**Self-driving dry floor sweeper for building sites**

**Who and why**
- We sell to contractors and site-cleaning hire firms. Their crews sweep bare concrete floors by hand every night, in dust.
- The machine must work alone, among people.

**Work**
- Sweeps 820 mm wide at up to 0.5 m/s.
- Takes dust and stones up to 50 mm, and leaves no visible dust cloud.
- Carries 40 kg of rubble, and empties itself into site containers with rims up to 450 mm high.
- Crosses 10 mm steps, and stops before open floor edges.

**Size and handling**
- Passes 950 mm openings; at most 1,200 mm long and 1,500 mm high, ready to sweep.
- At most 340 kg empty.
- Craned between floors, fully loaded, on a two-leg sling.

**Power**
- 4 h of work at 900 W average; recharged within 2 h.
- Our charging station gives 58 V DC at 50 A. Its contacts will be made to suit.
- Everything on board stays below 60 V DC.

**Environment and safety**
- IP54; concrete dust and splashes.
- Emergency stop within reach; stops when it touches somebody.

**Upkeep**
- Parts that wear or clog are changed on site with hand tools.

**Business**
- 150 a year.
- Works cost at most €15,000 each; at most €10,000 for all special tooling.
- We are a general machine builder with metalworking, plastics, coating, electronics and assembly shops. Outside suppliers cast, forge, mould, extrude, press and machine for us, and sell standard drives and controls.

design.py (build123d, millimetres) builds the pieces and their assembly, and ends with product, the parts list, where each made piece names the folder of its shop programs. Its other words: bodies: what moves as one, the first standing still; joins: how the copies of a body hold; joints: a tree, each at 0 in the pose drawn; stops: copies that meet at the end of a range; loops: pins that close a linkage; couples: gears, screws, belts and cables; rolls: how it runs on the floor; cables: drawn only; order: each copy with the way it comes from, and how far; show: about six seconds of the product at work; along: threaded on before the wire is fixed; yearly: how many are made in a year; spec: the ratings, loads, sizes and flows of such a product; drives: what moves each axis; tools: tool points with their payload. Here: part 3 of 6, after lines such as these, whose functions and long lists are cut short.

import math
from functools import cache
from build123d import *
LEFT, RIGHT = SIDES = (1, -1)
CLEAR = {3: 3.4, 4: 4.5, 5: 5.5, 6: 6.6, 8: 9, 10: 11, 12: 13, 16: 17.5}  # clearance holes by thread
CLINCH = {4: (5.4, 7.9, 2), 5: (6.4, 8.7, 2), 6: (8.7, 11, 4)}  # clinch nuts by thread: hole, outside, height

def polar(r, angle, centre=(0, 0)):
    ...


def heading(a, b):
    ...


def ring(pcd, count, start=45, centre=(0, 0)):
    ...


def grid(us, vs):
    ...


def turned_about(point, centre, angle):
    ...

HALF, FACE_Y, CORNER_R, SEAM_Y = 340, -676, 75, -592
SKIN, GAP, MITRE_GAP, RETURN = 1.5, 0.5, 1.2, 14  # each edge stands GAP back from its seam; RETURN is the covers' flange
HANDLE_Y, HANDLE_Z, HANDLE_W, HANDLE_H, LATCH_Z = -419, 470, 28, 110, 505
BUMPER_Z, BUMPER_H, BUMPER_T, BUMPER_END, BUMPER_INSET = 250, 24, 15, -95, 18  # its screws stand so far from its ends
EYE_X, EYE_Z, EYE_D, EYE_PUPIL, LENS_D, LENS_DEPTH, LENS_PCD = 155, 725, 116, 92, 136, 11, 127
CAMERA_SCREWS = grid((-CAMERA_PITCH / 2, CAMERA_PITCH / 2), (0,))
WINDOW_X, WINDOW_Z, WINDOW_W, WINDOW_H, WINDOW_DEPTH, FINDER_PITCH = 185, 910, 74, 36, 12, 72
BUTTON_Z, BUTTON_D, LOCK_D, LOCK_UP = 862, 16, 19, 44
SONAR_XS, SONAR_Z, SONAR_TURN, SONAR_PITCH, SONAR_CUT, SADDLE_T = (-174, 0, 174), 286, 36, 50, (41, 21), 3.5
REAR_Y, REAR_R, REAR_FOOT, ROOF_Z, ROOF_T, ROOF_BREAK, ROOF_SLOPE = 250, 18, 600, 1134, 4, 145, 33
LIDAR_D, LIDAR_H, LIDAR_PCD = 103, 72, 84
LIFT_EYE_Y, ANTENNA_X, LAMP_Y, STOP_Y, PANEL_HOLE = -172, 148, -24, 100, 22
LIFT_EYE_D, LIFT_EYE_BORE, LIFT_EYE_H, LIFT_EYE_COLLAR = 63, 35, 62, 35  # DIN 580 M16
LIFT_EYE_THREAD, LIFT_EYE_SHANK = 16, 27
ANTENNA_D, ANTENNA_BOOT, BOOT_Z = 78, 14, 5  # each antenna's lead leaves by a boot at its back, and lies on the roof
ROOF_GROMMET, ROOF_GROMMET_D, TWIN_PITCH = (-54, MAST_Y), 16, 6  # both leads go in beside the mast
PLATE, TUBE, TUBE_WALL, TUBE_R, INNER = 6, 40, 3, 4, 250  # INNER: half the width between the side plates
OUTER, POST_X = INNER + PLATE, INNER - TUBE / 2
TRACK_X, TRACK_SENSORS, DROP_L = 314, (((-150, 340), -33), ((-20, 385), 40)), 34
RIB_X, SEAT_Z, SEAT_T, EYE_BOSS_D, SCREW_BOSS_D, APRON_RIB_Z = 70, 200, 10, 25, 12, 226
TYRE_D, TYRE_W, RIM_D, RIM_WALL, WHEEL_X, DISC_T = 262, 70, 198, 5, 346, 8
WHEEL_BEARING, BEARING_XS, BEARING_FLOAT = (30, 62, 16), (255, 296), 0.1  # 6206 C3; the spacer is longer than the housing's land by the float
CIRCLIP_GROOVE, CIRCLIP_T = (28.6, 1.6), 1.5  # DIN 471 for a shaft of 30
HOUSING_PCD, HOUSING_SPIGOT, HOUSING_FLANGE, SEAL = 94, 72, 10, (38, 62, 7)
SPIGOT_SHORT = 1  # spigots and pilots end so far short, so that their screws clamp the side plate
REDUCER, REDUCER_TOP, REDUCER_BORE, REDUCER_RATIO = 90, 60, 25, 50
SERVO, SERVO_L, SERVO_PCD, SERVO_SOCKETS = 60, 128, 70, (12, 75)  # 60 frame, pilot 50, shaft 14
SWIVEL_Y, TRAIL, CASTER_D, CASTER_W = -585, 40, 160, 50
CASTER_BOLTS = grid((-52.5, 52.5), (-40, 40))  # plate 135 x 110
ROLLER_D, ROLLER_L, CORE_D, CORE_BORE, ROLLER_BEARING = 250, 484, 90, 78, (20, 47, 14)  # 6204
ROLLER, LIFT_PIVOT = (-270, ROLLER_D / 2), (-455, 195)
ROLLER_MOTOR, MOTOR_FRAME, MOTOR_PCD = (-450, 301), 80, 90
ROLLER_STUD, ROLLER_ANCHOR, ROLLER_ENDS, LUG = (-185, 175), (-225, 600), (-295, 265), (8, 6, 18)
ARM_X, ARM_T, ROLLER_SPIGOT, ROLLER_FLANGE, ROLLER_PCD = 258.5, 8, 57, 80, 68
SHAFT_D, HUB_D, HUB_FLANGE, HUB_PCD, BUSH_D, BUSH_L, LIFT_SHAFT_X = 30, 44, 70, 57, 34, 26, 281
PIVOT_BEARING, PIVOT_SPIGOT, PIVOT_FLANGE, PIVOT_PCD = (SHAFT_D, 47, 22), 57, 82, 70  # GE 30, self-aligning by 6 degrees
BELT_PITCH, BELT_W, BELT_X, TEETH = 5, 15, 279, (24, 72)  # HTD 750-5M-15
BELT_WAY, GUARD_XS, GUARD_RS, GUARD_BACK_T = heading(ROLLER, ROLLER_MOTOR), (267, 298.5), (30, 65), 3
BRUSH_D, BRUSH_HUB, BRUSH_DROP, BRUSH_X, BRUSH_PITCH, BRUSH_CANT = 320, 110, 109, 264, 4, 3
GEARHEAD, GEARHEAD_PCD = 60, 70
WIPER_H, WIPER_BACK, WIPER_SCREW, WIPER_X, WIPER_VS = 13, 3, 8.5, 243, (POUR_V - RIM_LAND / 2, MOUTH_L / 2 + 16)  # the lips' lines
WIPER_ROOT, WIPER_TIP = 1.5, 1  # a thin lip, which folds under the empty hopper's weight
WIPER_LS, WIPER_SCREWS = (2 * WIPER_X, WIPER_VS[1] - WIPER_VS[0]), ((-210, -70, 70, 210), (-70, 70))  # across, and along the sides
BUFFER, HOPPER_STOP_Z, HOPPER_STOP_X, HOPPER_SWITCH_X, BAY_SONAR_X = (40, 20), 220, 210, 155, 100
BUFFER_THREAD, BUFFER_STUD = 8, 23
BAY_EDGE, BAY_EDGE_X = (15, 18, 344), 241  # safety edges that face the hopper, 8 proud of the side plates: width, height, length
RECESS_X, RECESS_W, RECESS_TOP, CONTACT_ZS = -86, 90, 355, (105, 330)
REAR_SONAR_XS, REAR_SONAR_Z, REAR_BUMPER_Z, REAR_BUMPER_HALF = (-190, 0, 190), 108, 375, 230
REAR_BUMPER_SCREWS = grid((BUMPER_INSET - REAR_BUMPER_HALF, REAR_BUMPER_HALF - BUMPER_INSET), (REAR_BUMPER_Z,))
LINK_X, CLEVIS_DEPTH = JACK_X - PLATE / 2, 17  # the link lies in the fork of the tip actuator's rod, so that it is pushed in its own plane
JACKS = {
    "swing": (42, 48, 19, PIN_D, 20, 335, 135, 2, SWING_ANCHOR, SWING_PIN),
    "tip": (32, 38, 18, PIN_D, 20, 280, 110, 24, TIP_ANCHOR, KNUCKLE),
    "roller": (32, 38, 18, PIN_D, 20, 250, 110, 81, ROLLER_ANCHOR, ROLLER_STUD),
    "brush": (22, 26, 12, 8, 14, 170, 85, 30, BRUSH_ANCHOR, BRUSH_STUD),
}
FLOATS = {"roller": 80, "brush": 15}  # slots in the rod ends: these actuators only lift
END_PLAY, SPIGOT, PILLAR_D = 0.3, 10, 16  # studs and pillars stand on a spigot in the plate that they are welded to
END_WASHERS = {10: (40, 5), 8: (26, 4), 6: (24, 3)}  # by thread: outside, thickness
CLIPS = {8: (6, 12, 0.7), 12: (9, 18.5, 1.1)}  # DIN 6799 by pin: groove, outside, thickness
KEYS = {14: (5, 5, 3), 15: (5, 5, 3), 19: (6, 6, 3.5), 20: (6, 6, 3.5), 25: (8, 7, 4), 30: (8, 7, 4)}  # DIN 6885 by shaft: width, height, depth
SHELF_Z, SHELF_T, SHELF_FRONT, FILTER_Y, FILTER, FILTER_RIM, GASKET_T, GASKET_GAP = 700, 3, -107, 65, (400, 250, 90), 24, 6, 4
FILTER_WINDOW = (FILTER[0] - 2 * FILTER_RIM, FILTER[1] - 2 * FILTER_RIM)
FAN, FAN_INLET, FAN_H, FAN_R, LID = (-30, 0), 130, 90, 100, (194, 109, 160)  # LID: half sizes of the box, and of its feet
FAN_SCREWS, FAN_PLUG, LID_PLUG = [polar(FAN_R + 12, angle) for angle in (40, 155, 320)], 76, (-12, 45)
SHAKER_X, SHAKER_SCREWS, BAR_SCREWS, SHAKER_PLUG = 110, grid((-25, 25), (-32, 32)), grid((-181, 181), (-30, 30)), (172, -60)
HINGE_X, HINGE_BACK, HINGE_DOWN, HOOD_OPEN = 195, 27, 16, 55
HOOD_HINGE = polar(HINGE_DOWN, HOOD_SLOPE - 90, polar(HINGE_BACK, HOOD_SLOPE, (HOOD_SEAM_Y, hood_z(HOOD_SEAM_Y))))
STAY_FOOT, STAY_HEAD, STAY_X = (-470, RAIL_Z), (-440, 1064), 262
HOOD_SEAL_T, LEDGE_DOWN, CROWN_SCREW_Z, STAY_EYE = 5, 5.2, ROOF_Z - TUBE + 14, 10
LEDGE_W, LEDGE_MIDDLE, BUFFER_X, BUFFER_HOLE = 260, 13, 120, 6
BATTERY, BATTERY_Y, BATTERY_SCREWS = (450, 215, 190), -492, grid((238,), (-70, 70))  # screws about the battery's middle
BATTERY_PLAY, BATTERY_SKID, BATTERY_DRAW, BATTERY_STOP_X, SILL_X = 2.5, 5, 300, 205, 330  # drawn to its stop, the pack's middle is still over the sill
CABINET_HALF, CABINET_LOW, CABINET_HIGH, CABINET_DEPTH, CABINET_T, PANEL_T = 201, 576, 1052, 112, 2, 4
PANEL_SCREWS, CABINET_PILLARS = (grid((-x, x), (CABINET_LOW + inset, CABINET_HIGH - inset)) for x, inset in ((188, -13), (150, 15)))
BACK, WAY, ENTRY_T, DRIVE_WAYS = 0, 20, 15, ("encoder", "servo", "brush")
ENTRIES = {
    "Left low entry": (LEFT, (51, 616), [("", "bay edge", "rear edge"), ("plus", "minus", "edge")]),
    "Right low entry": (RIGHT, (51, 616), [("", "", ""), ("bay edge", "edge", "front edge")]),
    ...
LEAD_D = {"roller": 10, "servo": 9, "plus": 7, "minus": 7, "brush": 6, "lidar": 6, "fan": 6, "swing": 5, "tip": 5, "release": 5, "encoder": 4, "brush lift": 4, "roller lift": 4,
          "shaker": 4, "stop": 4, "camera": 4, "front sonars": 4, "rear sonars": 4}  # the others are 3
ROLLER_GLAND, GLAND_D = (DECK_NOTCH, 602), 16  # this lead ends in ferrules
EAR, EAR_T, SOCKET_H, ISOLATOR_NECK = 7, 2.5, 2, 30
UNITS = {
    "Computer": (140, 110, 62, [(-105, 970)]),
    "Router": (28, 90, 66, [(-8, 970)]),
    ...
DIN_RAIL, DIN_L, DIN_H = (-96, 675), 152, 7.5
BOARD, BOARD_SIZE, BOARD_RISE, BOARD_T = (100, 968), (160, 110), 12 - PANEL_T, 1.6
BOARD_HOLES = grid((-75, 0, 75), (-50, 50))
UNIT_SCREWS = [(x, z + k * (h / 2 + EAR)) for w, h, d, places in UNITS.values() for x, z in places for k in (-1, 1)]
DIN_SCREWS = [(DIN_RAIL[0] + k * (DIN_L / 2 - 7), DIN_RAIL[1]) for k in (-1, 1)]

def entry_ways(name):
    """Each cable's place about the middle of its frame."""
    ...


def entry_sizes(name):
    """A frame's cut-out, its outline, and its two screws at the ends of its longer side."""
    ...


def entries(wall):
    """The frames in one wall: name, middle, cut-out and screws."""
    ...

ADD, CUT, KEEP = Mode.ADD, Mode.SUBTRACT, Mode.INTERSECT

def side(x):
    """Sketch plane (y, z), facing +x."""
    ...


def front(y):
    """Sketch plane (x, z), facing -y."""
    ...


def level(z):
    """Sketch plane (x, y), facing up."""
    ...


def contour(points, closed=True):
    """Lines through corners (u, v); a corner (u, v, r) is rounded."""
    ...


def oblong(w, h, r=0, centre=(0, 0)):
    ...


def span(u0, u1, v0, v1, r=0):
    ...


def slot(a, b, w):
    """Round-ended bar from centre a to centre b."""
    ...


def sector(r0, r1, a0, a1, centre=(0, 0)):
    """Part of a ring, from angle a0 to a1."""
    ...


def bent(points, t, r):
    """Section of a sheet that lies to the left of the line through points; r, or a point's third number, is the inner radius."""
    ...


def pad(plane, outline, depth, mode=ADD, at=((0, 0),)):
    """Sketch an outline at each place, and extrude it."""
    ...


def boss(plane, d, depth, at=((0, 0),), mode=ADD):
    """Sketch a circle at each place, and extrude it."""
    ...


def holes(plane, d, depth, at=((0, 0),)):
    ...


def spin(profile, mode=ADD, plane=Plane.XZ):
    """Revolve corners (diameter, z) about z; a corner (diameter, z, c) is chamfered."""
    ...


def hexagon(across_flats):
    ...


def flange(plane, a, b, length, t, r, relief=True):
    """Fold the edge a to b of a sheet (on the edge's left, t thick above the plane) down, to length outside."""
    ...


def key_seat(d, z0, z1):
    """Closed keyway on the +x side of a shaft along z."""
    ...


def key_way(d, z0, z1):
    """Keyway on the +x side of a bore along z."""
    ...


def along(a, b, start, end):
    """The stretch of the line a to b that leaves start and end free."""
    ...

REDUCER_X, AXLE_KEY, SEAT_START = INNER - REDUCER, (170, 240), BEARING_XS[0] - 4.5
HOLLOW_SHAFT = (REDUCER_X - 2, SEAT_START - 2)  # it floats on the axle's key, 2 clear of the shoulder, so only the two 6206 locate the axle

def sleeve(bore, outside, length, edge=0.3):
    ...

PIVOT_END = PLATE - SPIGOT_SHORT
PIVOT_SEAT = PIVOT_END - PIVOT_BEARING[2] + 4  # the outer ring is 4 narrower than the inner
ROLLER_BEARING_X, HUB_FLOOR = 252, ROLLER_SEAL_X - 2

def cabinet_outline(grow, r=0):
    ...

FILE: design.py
@cache
def make_cabinet_lid():
    """It is screwed down on its pillars, where the wall's edge is a third deep in the gasket."""
    t, corners = CABINET_T, [corner[:2] for corner in cabinet_outline(6)]
    with BuildPart() as part:
        pad(level(0), cabinet_outline(6 - 2 * t), t)
        for a, b in zip(corners, corners[1:] + corners):
            flange(level(0), *along(a, b, 2 * t + 1, 2 * t + 1), RETURN, t, t, relief=False)
        holes(level(0), CLEAR[6], t, CABINET_PILLARS)
        holes(level(0), ISOLATOR_NECK + 4, t, UNITS["Isolator"][3])
    return part.part


@cache
def make_cabinet_gasket():
    with BuildPart() as part:
        pad(level(0), cabinet_outline(2, 2), GASKET_T)
        pad(level(0), cabinet_outline(-6, 2), GASKET_T, CUT)
    return part.part


@cache
def make_electrical_panel():
    face = front(0)
    with BuildPart() as part:
        pad(face, span(-CABINET_HALF - 4, CABINET_HALF + 4, CABINET_LOW - 24, CABINET_HIGH + 24, 6), -PANEL_T)  # its own screws lie outside the walls
        holes(face, SPIGOT + 0.2, -PANEL_T, CABINET_PILLARS)
        for _, middle, cut_out, screw_places in entries(BACK):
            pad(face, oblong(*cut_out, 2, middle), -PANEL_T, CUT)
            holes(face, 5, -PANEL_T, screw_places)
        holes(face, GLAND_D + 0.3, -PANEL_T, [ROLLER_GLAND])
        holes(face, CLEAR[6], -PANEL_T, PANEL_SCREWS)
        holes(face, 4, -PANEL_T, UNIT_SCREWS + DIN_SCREWS)
        holes(face, 4.2, -PANEL_T, [(BOARD[0] + u, BOARD[1] + v) for u, v in BOARD_HOLES])
    return part.part


@cache
def make_controller_board():
    with BuildPart() as part:
        pad(level(0), oblong(*BOARD_SIZE, 3), BOARD_T)
        holes(level(0), 3.2, BOARD_T, BOARD_HOLES)
    return part.part


@cache
def make_ring_board():
    """Bedded in neutral silicone on its lens; more of it covers the back with the plug in."""
    with BuildPart() as part:
        boss(level(0), LENS_D, BOARD_T)
        holes(level(0), 3.2, BOARD_T, ring(LENS_PCD, 4))
    return part.part


# ================================================================ standard parts
PITCH = {3: 0.5, 4: 0.7, 5: 0.8, 6: 1, 8: 1.25, 10: 1.5, 12: 1.75, 16: 2}


@cache
def screw(standard, d, length):
    """ISO 4762 cap, ISO 7380 button or ISO 4017 hexagon head."""
    key = {3: 2.5, 4: 3, 5: 4, 6: 5, 8: 6, 10: 8}[d]
    shank = [(0, -length), (d, -length, min(0.12 * d, 0.6)), (d, 0)]
    with BuildPart() as part:
        if standard == "ISO4762":
            spin(shank + [({3: 5.5, 4: 7, 5: 8.5, 6: 10, 8: 13}[d], 0), ({3: 5.5, 4: 7, 5: 8.5, 6: 10, 8: 13}[d], d, 0.08 * d), (0, d)])
            pad(level(d), hexagon(key), -0.55 * d, CUT)
        elif standard == "ISO7380":
            head, high = {3: 5.7, 4: 7.6, 5: 9.5, 6: 10.5, 8: 14, 10: 17.5}[d], 0.55 * d
            spin(shank + [(head, 0), (head, 0.15 * high), (0.85 * head, 0.6 * high), (0.5 * head, high), (0, high)])
            pad(level(high), hexagon(0.62 * d), -0.6 * high, CUT)
        else:
            spin(shank + [(0, 0)])
            pad(level(0), hexagon(1.6 * d), 0.64 * d)
    return part.part


@cache
def tapping_screw(length):
    with BuildPart() as part:
        spin([(0, -length), (0.6, -length), (2.9, 2.3 - length), (2.9, 0), (5.5, 0), (5.5, 1.4), (3.6, 2.4), (0, 2.4)])
    return part.part


@cache
def plain_pin(d, length):
    """A dowel, or a set screw."""
    with BuildPart() as part:
        spin([(0, 0), (d, 0, 0.3), (d, length, 0.6), (0, length)])
    return part.part


washer = cache(lambda bore, outside, t: sleeve(bore, outside, t, 0))


@cache
def clip(d):
    groove, outside, t = CLIPS[d]
    with BuildPart() as part:
        boss(level(0), outside, t)
        holes(level(0), groove, t)
        pad(level(0), [(0, -0.42 * groove), (0.3 * groove, -0.42 * groove), (outside, -0.8 * groove), (outside, 0.8 * groove), (0.3 * groove, 0.42 * groove), (0, 0.42 * groove)], t, CUT)
    return part.part


@cache
def make_circlip():
    r = CIRCLIP_GROOVE[0] / 2
    with BuildPart() as part:
        boss(level(0), 2 * r + 5.4, CIRCLIP_T, [(-0.8, 0)])
        pad(level(0), sector(r - 1, r + 5, -24, 24), CIRCLIP_T)
        holes(level(0), 2 * r, CIRCLIP_T)
        pad(level(0), span(0, 2 * r, -1.5, 1.5), CIRCLIP_T, CUT)
        holes(level(0), 2, CIRCLIP_T, [polar(r + 2.5, 14 * k) for k in SIDES])
    return part.part


@cache
def key(d, z0, z1):
    """DIN 6885 A, as it lies in its shaft."""
    w, h, depth = KEYS[d]
    with BuildPart() as part:
        pad(side(d / 2 - depth), slot((0, z0 + w / 2), (0, z1 - w / 2), w), h)
    return part.part


@cache
def clinch_nut(d):
    hole, outside, high = CLINCH[d]
    with BuildPart() as part:
        spin([(d, -0.9), (hole, -0.9), (hole, 0), (outside, 0), (outside, high), (d, high)])
    return part.part


@cache
def cable_gland(d):
    flats, high = 19, 25
    with BuildPart() as part:
        spin([(0, -8), (d, -8), (d, 5.5), (1.12 * flats, 5.5), (1.12 * flats, high - 5), (d, high), (0, high)])
        pad(level(0), hexagon(flats), 3.5)
        holes(level(-8), LEAD_D["roller"], high + 8)
    return part.part


@cache
def gland_nut(d):
    with BuildPart() as part:
        pad(level(0), hexagon(d + 6), 4)
        holes(level(0), d, 4)
    return part.part


@cache
def make_entry(name):
    """A split frame with a slit rubber insert to suit each cable, and blanks in the other ways. Its x is the depth in a side wall, and z = 0 lies on the wall."""
    cut_out, outline, screw_places = entry_sizes(name)
    hand = 1 if ENTRIES[name][0] == RIGHT else -1
    with BuildPart() as part:
        pad(level(0), oblong(*outline, 4), ENTRY_T)
        pad(level(ENTRY_T), oblong(*cut_out, 1), -1, CUT)
        holes(level(0), CLEAR[5], ENTRY_T, screw_places)
        for lead, (u, z) in entry_ways(name).items():
            holes(level(0), LEAD_D.get(lead, 3), ENTRY_T, [(hand * u, z)])
    return part.part


@cache
def make_wiper(k):
    """A length of wiper strip, mitred: a rubber lip along x, on a steel back that lies towards +y. z = 0 is on the chute floor."""
    half, back = WIPER_LS[k] / 2, WIPER_SCREW + 5.5
    lip = [(WIPER_ROOT / 2, WIPER_BACK), (WIPER_TIP / 2, WIPER_H), (-WIPER_TIP / 2, WIPER_H), (-WIPER_ROOT / 2, WIPER_BACK)]
    with BuildPart() as part:
        pad(side(-half - 2), [(-2, 0), (back, 0), (back, WIPER_BACK), *lip, (-2, WIPER_BACK)], 2 * half + 4)
        pad(level(0), [(-half - 2, -2), (half + 2, -2), (half - back, back), (back - half, back)], WIPER_H, KEEP)
        holes(level(0), CLEAR[4], WIPER_BACK, grid(WIPER_SCREWS[k], (WIPER_SCREW,)))
    return part.part


@cache
def make_hopper_buffer():
    with BuildPart() as part:
        spin([(0, -BUFFER_STUD), (BUFFER_THREAD, -BUFFER_STUD, 0.6), (BUFFER_THREAD, 0), (BUFFER[0], 0), (BUFFER[0], BUFFER[1], 1), (0, BUFFER[1])])
    return part.part


@cache
def panel_nut(d):
    with BuildPart() as part:
        pad(level(0), hexagon(d + 5), 4)
        holes(level(0), d, 4)
    return part.part


@cache
def bearing_ring(bore, outside, width, inner):
    """The balls are drawn as a ridge on the inner ring."""
    d, play = (bore, 0) if inner else (outside, 0.1)
    middle, a, b = bore + 0.32 * (outside - bore) + 6 * play, width / 3 - play, 2 * width / 3 + play
    with BuildPart() as part:
        spin([(d, 0, 0.6), (middle, 0, 0.6), (middle, a), (middle + 6, a), (middle + 6, b), (middle, b), (middle, width, 0.6), (d, width, 0.6)])
    return part.part


@cache
def make_flanged_bush():
    with BuildPart() as part:
        spin([(SHAFT_D, 2 - BUSH_L), (BUSH_D, 2 - BUSH_L, 0.5), (BUSH_D, 0), (42, 0), (42, 2), (SHAFT_D, 2, 0.5)])
    return part.part


@cache
def make_pivot_bearing():
    """Its two rings are drawn as one."""
    bore, outside, _ = PIVOT_BEARING
    with BuildPart() as part:
        spin([(bore, PIVOT_SEAT - 2, 0.6), (35, PIVOT_SEAT - 2), (36.5, PIVOT_SEAT), (outside, PIVOT_SEAT, 0.6), (outside, PIVOT_END, 0.6), (36.5, PIVOT_END), (35, PIVOT_END + 2), (bore, PIVOT_END + 2, 0.6)])
    return part.part


@cache
def make_grommet(hole, t, bore):
    with BuildPart() as part:
        spin([(bore, -1.5), (hole + 4, -1.5), (hole + 4, 0), (hole, 0), (hole, t), (hole + 4, t), (hole + 4, t + 1.5), (bore, t + 1.5)])
    return part.part


@cache
def make_hood_buffer():
    """Push-in rubber buffer for 2 mm sheet; z = 0 is the sheet's face."""
    with BuildPart() as part:
        spin([(0, LEDGE_DOWN - SKIN), (11, LEDGE_DOWN - SKIN, 1), (11, 0), (BUFFER_HOLE, 0), (BUFFER_HOLE, -2), (BUFFER_HOLE + 2, -2), (BUFFER_HOLE - 2, -7), (0, -7)])
    return part.part


@cache
def make_eye_bolt():
    """DIN 580 M16, rated 500 kg on a two-leg sling. The legs stay within 45 degrees of plumb, and both rings lie in the sling's plane."""
    with BuildPart() as part:
        spin([(0, -LIFT_EYE_SHANK), (LIFT_EYE_THREAD, -LIFT_EYE_SHANK, 1), (LIFT_EYE_THREAD, 0), (LIFT_EYE_COLLAR, 0), (LIFT_EYE_COLLAR, 5), (21, 12), (0, 12)])
        with Locations((0, 0, LIFT_EYE_H - LIFT_EYE_D / 2)):
            Torus((LIFT_EYE_D + LIFT_EYE_BORE) / 4, (LIFT_EYE_D - LIFT_EYE_BORE) / 4, rotation=(90, 0, 0))
    return part.part


# ================================================================ bought drives, simplified inside
@cache
def make_tyre():
    r, w, lugs = TYRE_D / 2, TYRE_W, 16
    with BuildPart() as part:
        spin([(RIM_D - 0.09, 0), (TYRE_D, 0, 7), (TYRE_D, w, 7), (RIM_D - 0.09, w)])  # its steel band is 0.09 tight on the rim
        for z, start in ((0, 0), (w - 30, 180 / lugs)):
            with BuildSketch(level(z)):
                with PolarLocations(r, lugs, start + 90 / lugs):
                    Trapezoid(20, 16, 70, rotation=90)
            extrude(amount=30, mode=CUT)
    return part.part


SERVO_X, SERVO_KEY = INNER - REDUCER / 2, (-18, -6)
UPRIGHT = Plane((0, 0, SERVO_X), x_dir=(0, 0, 1), z_dir=(0, 1, 0))  # the servo's axis in the reducer, whose z is the axle


@cache
def make_reducer():
    h, pilot = REDUCER / 2, BEARING_XS[0] - INNER - SPIGOT_SHORT
    with BuildPart() as part:
        pad(level(REDUCER_X), span(-h, h, -h, REDUCER_TOP, 6), REDUCER)
        boss(level(INNER), WHEEL_BEARING[1] - 0.05, pilot)
        holes(level(INNER), 53, pilot)
        holes(level(REDUCER_X), 38.1, REDUCER)
        holes(level(REDUCER_X + 16), 78, REDUCER - 38)
        holes(level(INNER), 8, -16, ring(HOUSING_PCD, 4))
        holes(UPRIGHT.offset(REDUCER_TOP), 20, -28)
        holes(UPRIGHT.offset(REDUCER_TOP - 4.9), 26.1, -17.2)
        holes(UPRIGHT.offset(REDUCER_TOP), 50.05, -4)
        holes(UPRIGHT.offset(REDUCER_TOP), 5, -11, ring(SERVO_PCD, 4))
    return part.part


@cache
def make_reducer_output():
    gear, (start, end) = SERVO_X - 6.5, HOLLOW_SHAFT
    with BuildPart() as part:
        spin([(REDUCER_BORE, start), (38, start), (38, REDUCER_X + 16.2), (60, REDUCER_X + 16.2), (72, gear - 10), (72, gear), (38, gear), (38, end), (REDUCER_BORE, end, 0.5)])
        key_way(REDUCER_BORE, start, end)
    return part.part


@cache
def make_reducer_input():
    """z = 0 is the servo's face."""
    with BuildPart() as part:
        spin([(0, -38), (12, -38), (12, -22), (26, -22), (26, -5), (14, -5), (14, -20), (0, -20)])
        key_way(14, -20, -5)
    return part.part


def motor_case(frame, length, pcd, hole, pilot, shaft_d, gear=0):
    """A square-frame motor behind its face at z = 0, with clearance or tapped holes in its flange."""
    pad(level(0), oblong(frame, frame, 4), length)
    if gear:
        pad(level(gear), oblong(frame + 2, frame + 2), length, CUT)
        boss(level(gear), frame, length - gear)
    else:
        with BuildSketch(level(8)) as corners:
            with PolarLocations(pcd / 2 + 4, 4, 45):
                Rectangle(19, 30)
        extrude(corners.sketch, length, mode=CUT)
    boss(level(0), pilot, -3)
    holes(level(0), hole, 12 if gear else 8, ring(pcd, 4))
    holes(level(-3), shaft_d + 0.1, length - 5)
    holes(level(gear + 16), 0.5 * frame + 1, length - gear - 44)


def rotor(frame, length, shaft_d, reach, gear=0):
    spin([(0, -reach), (shaft_d, -reach, 0.7), (shaft_d, gear + 16.2), (0.5 * frame, gear + 16.2), (0.5 * frame, length - 28.2), (shaft_d, length - 28.2), (shaft_d, length - 10), (0, length - 10)])


@cache
def make_servo():
    with BuildPart() as part:
        motor_case(SERVO, SERVO_L, SERVO_PCD, CLEAR[5], 50, 14)
        pad(front(-SERVO / 2), oblong(26, 14, 3), 12, at=grid((0,), SERVO_SOCKETS))  # sockets for power and brake, and for the encoder
    return part.part


@cache
def make_servo_rotor():
    with BuildPart() as part:
        rotor(SERVO, SERVO_L, 14, 19)
        key_seat(14, *SERVO_KEY)
    return part.part


MOTOR_L, MOTOR_REACH, MOTOR_KEY = 130, BELT_X + BELT_W + 2 - ARM_X, (-36, -20)


@cache
def make_roller_motor():
    with BuildPart() as part:
        motor_case(MOTOR_FRAME, MOTOR_L, MOTOR_PCD, 6, 70, 19)
        boss(side(-MOTOR_FRAME / 2), 20, -12, [(0, MOTOR_L - 20)])  # the lead's gland
    return part.part


@cache
def make_roller_rotor():
    with BuildPart() as part:
        rotor(MOTOR_FRAME, MOTOR_L, 19, MOTOR_REACH)
        key_seat(19, *MOTOR_KEY)
    return part.part


def tip_radius(teeth):
    return teeth * BELT_PITCH / (2 * math.pi) - 0.57


def pulley(teeth, bore, hub_d, hub_from):
    z0, z1 = BELT_X - 1, BELT_X + BELT_W + 2
    boss(level(z0), 2 * tip_radius(teeth), z1 - z0)
    holes(level(z0), 3.1, z1 - z0, ring(2 * tip_radius(teeth) - 1.2, teeth, 0))
    boss(level(hub_from), hub_d, z0 - hub_from)
    holes(level(hub_from), bore, z1 - hub_from)
    key_way(bore, hub_from, z1)


@cache
def make_motor_pulley():
    with BuildPart() as part:
        pulley(TEETH[0], 19, 32, BELT_X - 11)
        holes(level(BELT_X - 1), 60, -1)
        for z in (BELT_X - 2, BELT_X + BELT_W + 1):  # a flange on each side of the belt
            spin([(19, z), (44, z), (44, z + 1), (19, z + 1)])
        key_way(19, BELT_X - 3, BELT_X + BELT_W + 2)
        holes(Plane.XZ, 5, 17, [(0, BELT_X - 6.5)])
    return part.part


@cache
def make_roller_pulley():
    with BuildPart() as part:
        pulley(TEETH[1], ROLLER_BEARING[0], 28, ROLLER_BEARING_X + ROLLER_BEARING[2])
    return part.part


@cache
def make_belt():
    small, large = (tip_radius(n) for n in TEETH)
    spread = math.degrees(math.acos((large - small) / math.dist(ROLLER, ROLLER_MOTOR)))
    with BuildPart() as part:
        for grow, mode in ((2, ADD), (0, CUT)):
            with BuildSketch(side(0)):
                with BuildLine():
                    ends = [[polar(r + grow, BELT_WAY + turn, centre) for turn in turns] for r, centre, turns in
                            ((small, ROLLER_MOTOR, (-spread, 0, spread)), (large, ROLLER, (spread, 180, -spread)))]
                    for arc, other in (ends, ends[::-1]):
                        ThreePointArc(*arc)
                        Line(arc[-1], other[0])
                make_face()
            extrude(amount=BELT_W, dir=(1, 0, 0), mode=mode)
    return part.part


@cache
def make_roller_core():
    with BuildPart() as part:
        boss(level(-ROLLER_L / 2), CORE_D, ROLLER_L)
        holes(level(-ROLLER_L / 2), CORE_BORE, ROLLER_L)
        for k in SIDES:
            pad(level(k * (ROLLER_L / 2 - 6)), oblong(LUG[0], LUG[1] + 1), -k * LUG[2], at=grid((0,), ((CORE_BORE - LUG[1] + 1) / 2, (LUG[1] - CORE_BORE - 1) / 2)))
    return part.part


@cache
def make_roller_bristles():
    """Ten rows in a V, each drawn as one unbent blade."""
    r0, r1 = CORE_D / 2, ROLLER_D / 2 - 0.5
    blades = [p for k in range(10) for p in (polar(r0 + 2, 36 * k - 4), polar(r1, 36 * k - 3), polar(r1, 36 * k + 3), polar(r0 + 2, 36 * k + 4), polar(r0 + 2, 36 * k + 18))]
    with BuildPart() as part:
        for z, twist in ((3 - ROLLER_L / 2, 0), (0, 18), (ROLLER_L / 2 - 3, 0)):
            with BuildSketch(level(z)):
                Polygon(*blades, align=None, rotation=twist)
        loft(ruled=True)
        holes(level(-ROLLER_L / 2), CORE_D, ROLLER_L)
    return part.part


GEARMOTOR_L, GEARBOX_L, BRUSH_SHAFT, BRUSH_KEY, BRUSH_TOP = 150, 66, 33, (-31, -15), -13


@cache
def make_gearmotor():
    with BuildPart() as part:
        motor_case(GEARHEAD, GEARMOTOR_L, GEARHEAD_PCD, 5, 30, 20, GEARBOX_L)
        pad(front(-GEARHEAD / 2), oblong(40, 24, 2, (0, 26)), 0.6)  # rating plate
        boss(level(GEARMOTOR_L), 14, 8, [(0, 16)])
    return part.part


@cache
def make_gearmotor_shaft():
    with BuildPart() as part:
        rotor(GEARHEAD, GEARMOTOR_L, 20, -BRUSH_TOP, GEARBOX_L)
        spin([(0, -BRUSH_SHAFT), (15, -BRUSH_SHAFT, 0.7), (15, BRUSH_TOP), (0, BRUSH_TOP)])
        key_seat(15, *BRUSH_KEY)
        holes(level(-BRUSH_SHAFT), 6, 14)
    return part.part


@cache
def make_brush_hub():
    z = BRUSH_TOP
    with BuildPart() as part:
        spin([(15, z, 0.5), (40, z, 1), (44, z - 6), (BRUSH_HUB - 16, z - 8), (BRUSH_HUB, z - 13), (BRUSH_HUB, z - 22), (15, z - 22)])
        key_way(15, z - 22, z)
    return part.part


@cache
def make_brush_bristles():
    """A cone of 48 tufts, drawn as one fluted shell."""
    top, foot, tufts = BRUSH_TOP - 22, -BRUSH_DROP, 48
    with BuildPart() as part:
        for z, d in ((top, BRUSH_HUB - 2), (foot + 6, BRUSH_D)):
            with BuildSketch(level(z)):
                Polygon(*[polar(d / 2 * (1 - 0.035 * (k % 2)), 180 * k / tufts) for k in range(2 * tufts)], align=None)
        loft(ruled=True)
        boss(level(foot), BRUSH_D - 14, 6)
        spin([(0, top), (BRUSH_HUB - 40, top), (BRUSH_D - 70, foot), (0, foot)], CUT)
    return part.part


@cache
def make_caster_plate():
    """z = 0 is its top."""
    with BuildPart() as part:
        pad(level(0), oblong(135, 110, 12), -6)
        boss(level(-6), 80, -8)
        boss(level(-14), 24, -10)
        boss(level(-24), 34, -3)
        holes(level(0), CLEAR[10], -6, CASTER_BOLTS)
    return part.part


CASTER_AXLE = (TRAIL, CASTER_D / 2 - SEAT_Z)


@cache
def make_caster_fork():
    x, (y, z) = CASTER_W / 2 + 6, CASTER_AXLE
    with BuildPart() as part:
        pad(front(70), bent([(x, -150), (x, -23.9), (-x, -23.9), (-x, -150)][::-1], 5, 5), 120)
        pad(side(-50), [(-44, -15), (-44, -36, 10), (y - 12, z - 20, 18), (y + 22, z - 12, 18), (46, -15)], 100, KEEP)
        boss(level(-14.1), 84, -9.8)
        holes(level(-14), 24.1, -10)
        boss(side(-x - 5), 20, 2 * x + 10, [CASTER_AXLE])
        for k in SIDES:
            pad(side(k * (x + 5)), hexagon(19), k * 10, at=[CASTER_AXLE])
    return part.part


@cache
def make_caster_wheel():
    w = CASTER_W / 2
    with BuildPart() as part:
        spin([(20.1, -w - 5.8), (44, -w - 5.8), (48, 10 - w), (108, 10 - w), (116, -w), (CASTER_D, -w, 5),
              (CASTER_D, w, 5), (116, w), (108, w - 10), (48, w - 10), (44, w + 5.8), (20.1, w + 5.8)])
    return part.part


def jack_length(kind):
    return math.dist(*JACKS[kind][-2:])


def jack_offset(kind):
    return (JACKS[kind][0] + JACKS[kind][1]) / 2 + 1


@cache
def make_jack(kind):
    """A screw actuator's case along z, from its rear eye; the motor lies beside the tube."""
    tube, motor, rod, bore, eye, tube_l, motor_l = JACKS[kind][:7]
    with BuildPart() as part:
        pad(side(-eye / 2), slot((0, 0), (0, 30), 2 * bore - 1), eye)
        pad(level(22), slot((0, 0), (0, jack_offset(kind)), motor + 2), 38)
        boss(level(60), tube, tube_l - 60)
        boss(level(60), motor, motor_l, [(0, jack_offset(kind))])
        holes(level(62), rod + 0.1, tube_l)
        holes(side(-eye / 2), bore, eye)
    return part.part


@cache
def make_jack_rod(kind):
    rod, bore, eye, _, _, spare = JACKS[kind][2:8]
    end, free = jack_length(kind), FLOATS.get(kind, 0)
    with BuildPart() as part:
        boss(level(63 + spare), rod, end - 63 - spare)
        for d, mode in ((2 * bore - 1, ADD), (bore, CUT)):
            if free:
                pad(side(-eye / 2), slot((0, end - free), (0, end), d), eye, mode)
            else:
                boss(side(-eye / 2), d, eye, [(0, end)], mode)
        if kind == "tip":
            pad(level(end - CLEVIS_DEPTH), oblong(PLATE + 2 * END_PLAY, 2 * bore), CLEVIS_DEPTH + bore, CUT)
    return part.part


STAY_L = math.dist(STAY_FOOT, STAY_HEAD)
STAY_STROKE = math.dist(STAY_FOOT, turned_about(STAY_HEAD, HOOD_HINGE, -HOOD_OPEN)) - STAY_L


@cache
def make_stay():
    with BuildPart() as part:
        pad(side(-STAY_EYE / 2), slot((0, 0), (0, 20), 15), STAY_EYE)
        boss(level(16), 19, 44 + STAY_STROKE)
        holes(level(24), 14.1, 16 + STAY_STROKE)
        holes(level(24), 8.1, STAY_L)
        holes(side(-STAY_EYE / 2), 8, STAY_EYE)
    return part.part


@cache
def make_stay_rod():
    with BuildPart() as part:
        boss(level(30), 14, 10)
        boss(level(40), 8, STAY_L - 40)
        boss(side(-STAY_EYE / 2), 15, STAY_EYE, [(0, STAY_L)])
        holes(side(-STAY_EYE / 2), 8, STAY_EYE, [(0, STAY_L)])
    return part.part

@cache
def make_fan():
    """It blows forward, at the back of the cabinet."""
    w, nozzle = 2, 165
    with BuildPart() as part:
        boss(level(0), 2 * FAN_R, FAN_H)
        pad(level(0), span(-FAN_R, -10, -nozzle, 0), FAN_H)
        for screw_place in FAN_SCREWS:
            pad(level(0), slot((0, 0), screw_place, 20), 3)
        boss(level(FAN_H), 92, 30)
        boss(side(40), 20, FAN_PLUG - 40, [(0, FAN_H + 18)])  # its lead plugs in here
        holes(level(w), 2 * (FAN_R - w), FAN_H - 2 * w)
        pad(level(w), span(w - FAN_R, -10 - w, -nozzle, 0), FAN_H - 2 * w, CUT)
        pad(level(0), oblong(2, 2), FAN_H, at=grid(range(-20, -FAN_R, -10), (1 - nozzle,)))  # finger guard
        holes(level(0), FAN_INLET, w)
        holes(level(FAN_H - w), 12.1, 8)
        holes(level(FAN_H + 4), 61, 20)
        holes(level(0), CLEAR[5], 3, FAN_SCREWS)
    return part.part


@cache
def make_impeller():
    top, d = FAN_H - 8, 2 * FAN_R - 20
    with BuildPart() as part:
        spin([(0, top - 12), (30, top - 12), (40, top - 2), (d, top - 2), (d, top), (12, top), (12, FAN_H + 4.2), (60, FAN_H + 4.2), (60, FAN_H + 23.8), (0, FAN_H + 23.8)])
        spin([(FAN_INLET - 4, 5), (d, 5), (d, 7), (FAN_INLET - 4, 7)])
        with BuildSketch(level(7)):
            with PolarLocations(74, 9):
                Rectangle(34, 1.5, rotation=45)
        extrude(amount=top - 9)
    return part.part


@cache
def make_filter_frame():
    with BuildPart() as part:
        pad(level(0), oblong(*FILTER[:2], 4), FILTER[2])
        pad(level(0), oblong(*FILTER_WINDOW), FILTER[2], CUT)
        holes(level(FILTER[2]), 4, -10, BAR_SCREWS)
    return part.part


@cache
def make_filter_pleats():
    """Every other pleat is drawn."""
    (w, depth), count = FILTER_WINDOW, 80
    zigzag = [(w * (k / count - 0.5), 3 if k % 2 else FILTER[2] - 12) for k in range(count + 1)]
    with BuildPart() as part:
        pad(front(depth / 2), zigzag + [(x, z + 10) for x, z in zigzag[::-1]], depth)
    return part.part


SHAKER_H = 30


@cache
def make_shaker():
    with BuildPart() as part:
        pad(level(0), oblong(64, 78, 6), 4)
        pad(level(4), oblong(26, 50), 8)
        boss(front(35), 44, 70, [(0, SHAKER_H)])
        holes(front(35), 8.1, 70, [(0, SHAKER_H)])
        holes(level(0), CLEAR[5], 4, SHAKER_SCREWS)
    return part.part


@cache
def make_shaker_rotor():
    with BuildPart() as part:
        boss(front(47), 8, 94, [(0, SHAKER_H)])
        for y in (45.2, -35.2):
            boss(front(y), 26, 10, [(0, SHAKER_H - 7)])
    return part.part


@cache
def make_star_knob():
    with BuildPart() as part:
        spin([(0, -16), (8, -16, 0.6), (8, 0), (18, 0), (18, 12), (40, 15), (40, 25, 2), (0, 25)])
        holes(level(12), 12, 13, ring(44, 5))
    return part.part


@cache
def make_skid_stud():
    with BuildPart() as part:
        spin([(0, -PLATE), (6, -PLATE, 0.6), (6, 0), (12, 0), (12, 1), (8, 1), (8, 9), (12, 9), (12, 11, 0.5), (0, 11)])
    return part.part


@cache
def make_skid_roller():
    with BuildPart() as part:
        spin([(8.1, 1.1), (24, 1.1, 1), (24, 8.9, 1), (8.1, 8.9)])
    return part.part


# ================================================================ bought sensors, lamps, locks and electrics; z = 0 is the face that each is fixed to
@cache
def make_lidar():
    with BuildPart() as part:
        spin([(0, 0), (LIDAR_D, 0, 1), (LIDAR_D, 14), (LIDAR_D - 8, 14), (LIDAR_D - 8, 52), (LIDAR_D, 52), (LIDAR_D, LIDAR_H, 3), (0, LIDAR_H)])
        holes(level(0), 4, 9, ring(LIDAR_PCD, 4, 0))
    return part.part


@cache
def make_lidar_window():
    return sleeve(LIDAR_D - 8, LIDAR_D - 1, 38, 0)


@cache
def make_antenna():
    with BuildPart() as part:
        spin([(0, -14), (PANEL_HOLE, -14, 1), (PANEL_HOLE, 0), (ANTENNA_D, 0), (ANTENNA_D, 13, 3), (0, 14)])
        boss(front(0), 7, -ANTENNA_D / 2 - ANTENNA_BOOT, [(0, BOOT_Z)])
    return part.part


@cache
def make_roof_grommet():
    """Slit to its two ways, so that it takes the leads with their plugs on; z = 0 lies on the roof."""
    hole, lip = ROOF_GROMMET_D, ROOF_GROMMET_D + 4
    with BuildPart() as part:
        spin([(0, -ROOF_T - 1.5), (lip, -ROOF_T - 1.5), (lip, -ROOF_T), (hole, -ROOF_T), (hole, 0), (lip + 2, 0), (lip + 2, 2), (hole - 2, 8, 1), (0, 8)])
        holes(level(8), 3, -ROOF_T - 9.5, grid((-TWIN_PITCH / 2, TWIN_PITCH / 2), (0,)))
    return part.part


@cache
def make_lamp_base():
    with BuildPart() as part:
        spin([(0, -16), (PANEL_HOLE, -16, 1), (PANEL_HOLE, 0), (58, 0), (58, 16), (0, 16)])
    return part.part


@cache
def make_lamp_dome():
    with BuildPart() as part:
        boss(level(16), 58, 38)
        fillet(part.edges().sort_by(Axis.Z)[-1], 26)
    return part.part


@cache
def make_stop_switch():
    with BuildPart() as part:
        spin([(0, -44), (21, -44), (21, -16), (PANEL_HOLE, -16), (PANEL_HOLE, 0), (30, 0), (30, 12, 1), (0, 12)])
    return part.part


@cache
def make_stop_button():
    with BuildPart() as part:
        spin([(0, 12), (22, 12), (22, 26), (40, 28), (40, 38, 3), (0, 40)])
    return part.part


@cache
def make_release_knob():
    with BuildPart() as part:
        boss(level(12), 24, 3)
        pad(level(15), oblong(7, 24, 2), 9)
    return part.part


@cache
def make_start_button():
    with BuildPart() as part:
        spin([(0, -26), (BUTTON_D, -26, 1), (BUTTON_D, 0), (22, 0), (22, 2.5, 1), (14, 2.5), (14, 3.5, 0.5), (0, 3.5)])
    return part.part


@cache
def make_camera():
    with BuildPart() as part:
        pad(level(0), oblong(90, 25, 9), 25)
        holes(level(25), 9, -1, grid((-32, -12, 18, 32), (0,)))
        holes(level(0), 3, 5, CAMERA_SCREWS)
    return part.part


@cache
def make_range_finder():
    with BuildPart() as part:
        pad(level(0), oblong(FINDER_PITCH + 9, 22, 4), -2)
        pad(level(-2), oblong(44, 20, 3), -16)
        boss(level(0), 12, 2, grid((-9, 9), (0,)))
        holes(level(0), 3.2, -2, grid((-FINDER_PITCH / 2, FINDER_PITCH / 2), (0,)))
    return part.part


@cache
def make_sonar():
    with BuildPart() as part:
        pad(level(0), oblong(58, 26, 6), 2.5)
        pad(level(0), oblong(SONAR_CUT[0] - 1, SONAR_CUT[1] - 1, 2), -18)
        boss(level(2.5), 18, 1.5, grid((-10.5, 10.5), (0,)))
        holes(level(4), 14, -3, grid((-10.5, 10.5), (0,)))
        holes(level(0), 3.2, 2.5, grid((-SONAR_PITCH / 2, SONAR_PITCH / 2), (0,)))
    return part.part


@cache
def make_fill_sensor():
    with BuildPart() as part:
        spin([(0, -8), (12, -8, 0.6), (12, 0), (10, 46), (0, 46)])
        pad(level(0), hexagon(17), 6)
    return part.part


@cache
def make_drop_sensor():
    """It looks along -z."""
    with BuildPart() as part:
        spin([(0, 0), (12, 0), (12, DROP_L, 0.6), (0, DROP_L)])
        pad(level(0), hexagon(17), -6)
        holes(level(-6), 10, 1)
    return part.part


@cache
def make_hopper_switch():
    """It senses the hopper's front wall, 2 ahead of its face."""
    with BuildPart() as part:
        spin([(0, BUFFER[1] - 42), (12, BUFFER[1] - 42, 0.6), (12, BUFFER[1] - 2, 0.6), (0, BUFFER[1] - 2)])
    return part.part


@cache
def make_lid_plug():
    """A feed-through socket, with the plugs on both its sides."""
    with BuildPart() as part:
        spin([(0, LID_PLUG[0]), (16, LID_PLUG[0], 1), (16, 0), (21, 0), (21, 3), (17, 3), (17, 18), (13, 20), (10, LID_PLUG[1]), (0, LID_PLUG[1])])
    return part.part


@cache
def make_light_strip():
    with BuildPart() as part:
        pad(level(0), oblong(280, 20, 2), 7)
    return part.part


@cache
def make_speaker():
    with BuildPart() as part:
        spin([(0, 8), (30, 8), (76, 0), (86, 0), (86, 3), (78, 3), (44, 20), (44, 34), (0, 34)])
    return part.part


EDGE_SECTION = [(0, -BUMPER_H / 2), (BUMPER_T, -BUMPER_H / 2, 9), (BUMPER_T, BUMPER_H / 2, 9), (0, BUMPER_H / 2), (0, 6.5), (4, 6.5), (4, -6.5), (0, -6.5)]


@cache
def make_side_edge():
    """It comes off with its cover, whose screws stand in the holes of its two dead ends."""
    half = (BUMPER_END - SEAM_Y) / 2
    with BuildPart() as part:
        pad(front(half - GAP), EDGE_SECTION, 2 * (half - GAP))
        holes(side(0), 12, BUMPER_T, grid((BUMPER_INSET - half, half - BUMPER_INSET), (0,)))
    return part.part


@cache
def make_front_edge():
    back = SEAM_Y - GAP
    with BuildPart() as part:
        with BuildSketch(Plane((HALF, back, 0), x_dir=(1, 0, 0), z_dir=(0, -1, 0))):
            add(Face(Wire(contour(EDGE_SECTION))))
        sweep(path=Wire(contour([(HALF, back), (HALF, FACE_Y, CORNER_R), (-HALF, FACE_Y, CORNER_R), (-HALF, back)], closed=False)))
    return part.part


@cache
def make_rear_edge():
    half, ends = REAR_BUMPER_HALF, [(x, 0) for x, z in REAR_BUMPER_SCREWS]
    with BuildPart() as part:
        pad(side(-half), [(0, -11), (28, -8, 7), (28, 8, 7), (0, 11)], 2 * half)
        pad(front(0), oblong(2 * (half - 2 * BUMPER_INSET), 17), -4, CUT)
        holes(front(0), CLEAR[4], -6, ends)
        holes(front(6), 10, -22, ends)
    return part.part


@cache
def make_bay_edge():
    w, h, length = BAY_EDGE
    with BuildPart() as part:
        pad(front(length / 2), [(-w / 2, 0), (w / 2, 0), (w / 2, h, 7), (-w / 2, h, 7)], length)
    return part.part


CONTACT_H, CONTACT_T = CONTACT_ZS[1] - CONTACT_ZS[0], 28


@cache
def make_contact_block():
    with BuildPart() as part:
        pad(level(0), oblong(RECESS_W - 4, CONTACT_H + 40, 4), CONTACT_T)
        holes(level(0), CLEAR[4], CONTACT_T, grid((0,), (-CONTACT_H / 2, CONTACT_H / 2)))
        holes(level(6), 9, CONTACT_T, grid((0,), (-CONTACT_H / 2, CONTACT_H / 2)))
    return part.part


@cache
def make_contact_strip():
    with BuildPart() as part:
        pad(level(0), oblong(20, CONTACT_H - 30, 3), 3)
    return part.part


def lock_barrel():
    boss(level(0), LOCK_D, -16)
    holes(level(-16), 12.1, 30)


def lock_plug(top):
    boss(level(-17), 12, 17 + top)
    pad(level(-17), oblong(7, 7), -2.3)
    holes(level(-19.3), 4, 8)


@cache
def make_hood_lock():
    with BuildPart() as part:
        spin([(0, 0), (25, 0), (25, 4, 1.5), (0, 4)])
        lock_barrel()
    return part.part


@cache
def make_hood_key():
    with BuildPart() as part:
        lock_plug(4.1)
        boss(level(4.1), 15, 1)
        pad(side(-1), span(-4, 4, 5, 14), 2)
        pad(side(-2), oblong(24, 22, 9, (0, 24)), 4)
        holes(side(-2), 5, 4, [(0, 29)])
    return part.part


@cache
def make_door_latch():
    drop = LATCH_Z - HANDLE_Z
    with BuildPart() as part:
        pad(level(0), oblong(HANDLE_W, HANDLE_H, 3, (0, -drop)), 3)
        boss(level(0), 8, -5, [(0, -2 * drop)])
        lock_barrel()
    return part.part


@cache
def make_door_handle():
    with BuildPart() as part:
        lock_plug(3.1)
        pad(level(3.1), oblong(HANDLE_W - 8, HANDLE_H - 10, 3, (0, HANDLE_Z - LATCH_Z)), 4)
    return part.part


@cache
def make_cam(reach, under):
    """A lock's cranked cam along x; the top of its tip is at z = -under, with a ramp of 2 on each edge that draws the lid shut."""
    with BuildPart() as part:
        pad(front(8), bent([(-9, -19.5), (15, -19.5), (19, -under - 2.5), (reach, -under - 2.5)], 2.5, 0.5), 16)
        pad(level(-20), oblong(7, 7), 4, CUT)
        for k in SIDES:
            pad(side(20), [(k * 2, -under), (k * 8, -under), (k * 8, -under - 2)], reach, CUT)
    return part.part


@cache
def make_battery():
    w, depth, h = BATTERY
    with BuildPart() as part:
        pad(level(0), oblong(w, depth, 8), h)
        pad(level(0), span(0, INNER - 1, -90, 90, 5), 4)
        holes(level(0), 8, 4, BATTERY_SCREWS)
        pad(front(70), [(-w / 2, 0), (-w / 2, 15), (-w / 2 - 8, 15), (-w / 2 - 15, 11), (-w / 2 - 15, 0)], 140)  # slides under the far guide
        pad(level(0), oblong(2 * w, 100), BATTERY_SKID, CUT)  # between its two skids
        pad(level(0.5), span(-16, 0, -30, 30), BATTERY_SKID, at=[(BATTERY_STOP_X - BATTERY_DRAW, 0)])  # lug for the stop
        pad(side(w / 2), oblong(130, 16, 6, (0, 120)), 22)  # handle
        pad(level(100), span(w / 2, w / 2 + 14, -52, 52), 40, CUT)
        pad(side(w / 2), oblong(90, 22, 3, (0, 165)), 10)  # power and CAN sockets
    return part.part


@cache
def make_unit(name):
    """A cased unit with two ears, sockets above and below, and fins or a knob."""
    w, h, depth, _ = UNITS[name]
    with BuildPart() as part:
        pad(level(0), oblong(w, h, 2), depth)
        pad(level(0), oblong(min(w, 24), h + 2 * EAR + 12, 3), EAR_T)
        holes(level(0), CLEAR[4], EAR_T, grid((0,), (-h / 2 - EAR, h / 2 + EAR)))
        if name == "Isolator":
            top = CABINET_DEPTH + GASKET_GAP + CABINET_T + 5  # its neck comes through the cabinet's lid, to be turned under the open hood
            boss(level(depth), ISOLATOR_NECK, top - depth)
            pad(level(top), oblong(9, ISOLATOR_NECK - 2, 3), 16)
        elif h > 100:
            pad(level(depth), oblong(2.5, h - 20), -6, CUT, grid(range(6 - w // 2, w // 2 - 3, 6), (0,)))
        pad(level(6), oblong(w - 6, h + 2 * SOCKET_H), depth - 9)
    return part.part


@cache
def make_din_rail():
    with BuildPart() as part:
        pad(side(-DIN_L / 2), bent([(-17.5, DIN_H - 1), (-13.5, DIN_H - 1), (-13.5, 0), (13.5, 0), (13.5, DIN_H - 1), (17.5, DIN_H - 1)], 1, 0.5), DIN_L)
        holes(level(0), CLEAR[4], 1, [(x - DIN_RAIL[0], 0) for x, z in DIN_SCREWS])
    return part.part


@cache
def make_rail_unit(w, h, depth):
    with BuildPart() as part:
        pad(level(3), oblong(w, h, 2), depth)
        pad(side(-w / 2), [(-18, 3), (18, 3), (16.9, DIN_H - 1), (17.5, DIN_H - 1), (17.5, DIN_H), (-17.5, DIN_H), (-17.5, DIN_H - 1), (-16.9, DIN_H - 1)], w, CUT)
        pad(level(3 + depth), oblong(w, 14), -12, CUT, grid((0,), (7 - h / 2, h / 2 - 7)))
    return part.part


# ================================================================ where each copy stands, what it moves with, what holds it and when it goes in
PLACES, BODIES = {}, {"frame": []}
JOINS, JOINTS, LOOPS, COUPLES, STOPS, DRIVES, TYRES = [], [], [], [], [], [], []
X, Y, Z = Vector(1, 0, 0), Vector(0, 1, 0), Vector(0, 0, 1)
NAME = {LEFT: "left", RIGHT: "right"}
HERE = [Location()]


def at(origin, z_dir=Z, x_dir=None):
    return Plane(origin, x_dir=x_dir or (Y if abs(Vector(z_dir).X) > 0.9 else X), z_dir=z_dir).location


def out(s, x, *points, way=1):
    """Places on a side view's points, x from the middle, with their z pointing out (or in)."""
    return [at((s * x, *p), X * s * way) for p in points]


def slab(s, x, t):
    """Places a plate that is drawn on side(0) between x and x + t from the middle."""
    return [Pos(x if s == LEFT else -x - t, 0, 0)]


def handed(s, y, z):
    """Places a piece that is drawn for the left side; on the right it is turned over."""
    return Location((0, y, z), (0, 90 - 90 * s, 0))


def on(place, points, z=0, flip=False):
    return [place * Location((u, v, z), (180 * flip, 0, 0)) for u, v in points]


def axis_of(place):
    return Plane(place).z_dir


def put(piece, places, way=None, travel=30, body="frame", **more):
    """One step of the assembly. The copies come from way, or along their own z."""
    first = len(PLACES.setdefault(piece, []))
    PLACES[piece] += places
    names = [f"{piece}-{first + k + 1}" for k in range(len(places))]
    BODIES.setdefault(body, []).extend(names)
    return {"put": names, "from": list(way or axis_of(places[0])), "travel": travel, **more}


def by(*moves):
    """The whole way out, for what lies deep inside."""
    return {"path": [list(move) for move in moves]} if moves else {}


def screws(piece, places, body="frame", path=()):
    """Those in shafts, wheels, motors and the shaker go in with threadlocker, which also seals those through the cabinet's panel."""
    return put(piece, places, travel=float(piece.rpartition("x")[2]) + 2, body=body, **by(*path))


def one(step):
    return step["put"][0]


def together(*steps):
    """The parts of one bought unit."""
    return {**steps[0], "put": [name for step in steps for name in step["put"]]}


def join(kind, step, *others):
    """Joins a step's copies to each of the others, and gives the step back."""
    JOINS.extend([name, other if isinstance(other, str) else one(other), kind] for name in step["put"] for other in others)
    return step


def group(name, steps, way, travel, **more):
    return [{"group": name, "steps": steps}, {"put": ["@" + name], "from": list(way), "travel": travel, **more}]


def hinge(name, carrier, moves, origin, axis, **more):
    JOINTS.append({"name": name, "type": "hinge", "on": carrier, "moves": moves, "at": list(origin), "axis": list(axis), **more})


def drive(joint, fixed, moving, rated, peak, speed, brake=False):
    DRIVES.append({"joint": joint, "by": [one(fixed), one(moving)], "rated": rated, "peak": peak, "speed": speed, "brake": brake})


def retain(d, place, z, pin_step, body="frame", mouth=0):
    """The clip in a pin's groove, z along the pin."""
    seat = place * Location((0, 0, z), (0, 0, mouth))
    return join("snap", put(f"Clip {CLIPS[d][0]}", [seat], -Plane(seat).x_dir, d + 2, body), pin_step)


def end_cap(s, x, centre, body):
    return [put("End washer", out(s, x, centre), travel=5, body=body), screws("Button screw M10x20", out(s, x + END_WASHERS[10][1], centre), body)]


def clinch(d, sheet, places, body="frame"):
    return join("press", put(f"Clinch nut M{d}", places, travel=3, body=body), sheet)


def nut(d, place, under, body="frame"):
    return put(f"Panel nut M{d}", [place * Pos(0, 0, -under - 4)], -axis_of(place), 44 if d == PANEL_HOLE else 26, body)


def actuator(kind, s, x, carrier, driven, motor_side=1, **more):
    """Case and rod between their two pins. Gives the step, the case and the rod."""
    a, b = JACKS[kind][-2:]
    name, way = f"{NAME[s]} {kind} actuator", Vector(0, *polar(1, heading(a, b)))
    place, label = [at((s * x, *a), way, X * motor_side)], kind.capitalize()
    case = put(f"{label} actuator", place, more.pop("way", X * s), 30, name, **more)
    rod = put(f"{label} actuator rod", place, body=name + " rod")
    hinge(name, carrier, name, (s * x, *a), X)
    JOINTS.append({"name": name + " stroke", "type": "slide", "on": name, "moves": name + " rod", "at": [s * x, *b], "axis": list(way), "range": STROKES[kind]})
    LOOPS.append({"between": [name + " rod", driven], "at": [s * x, *b], "axis": list(X)})
    return together(case, rod), case, rod


STROKES = {"swing": [-1, 177], "tip": [-23.5, 66], "roller": [-80.5, 59.5], "brush": [-29, 7]}
WELDED = {}  # the studs on the frame, by side and place


def track_tabs(s):
    return [Location((s * OUTER, *place), (lean, 0, 90 - 90 * s)) for place, lean in TRACK_SENSORS]
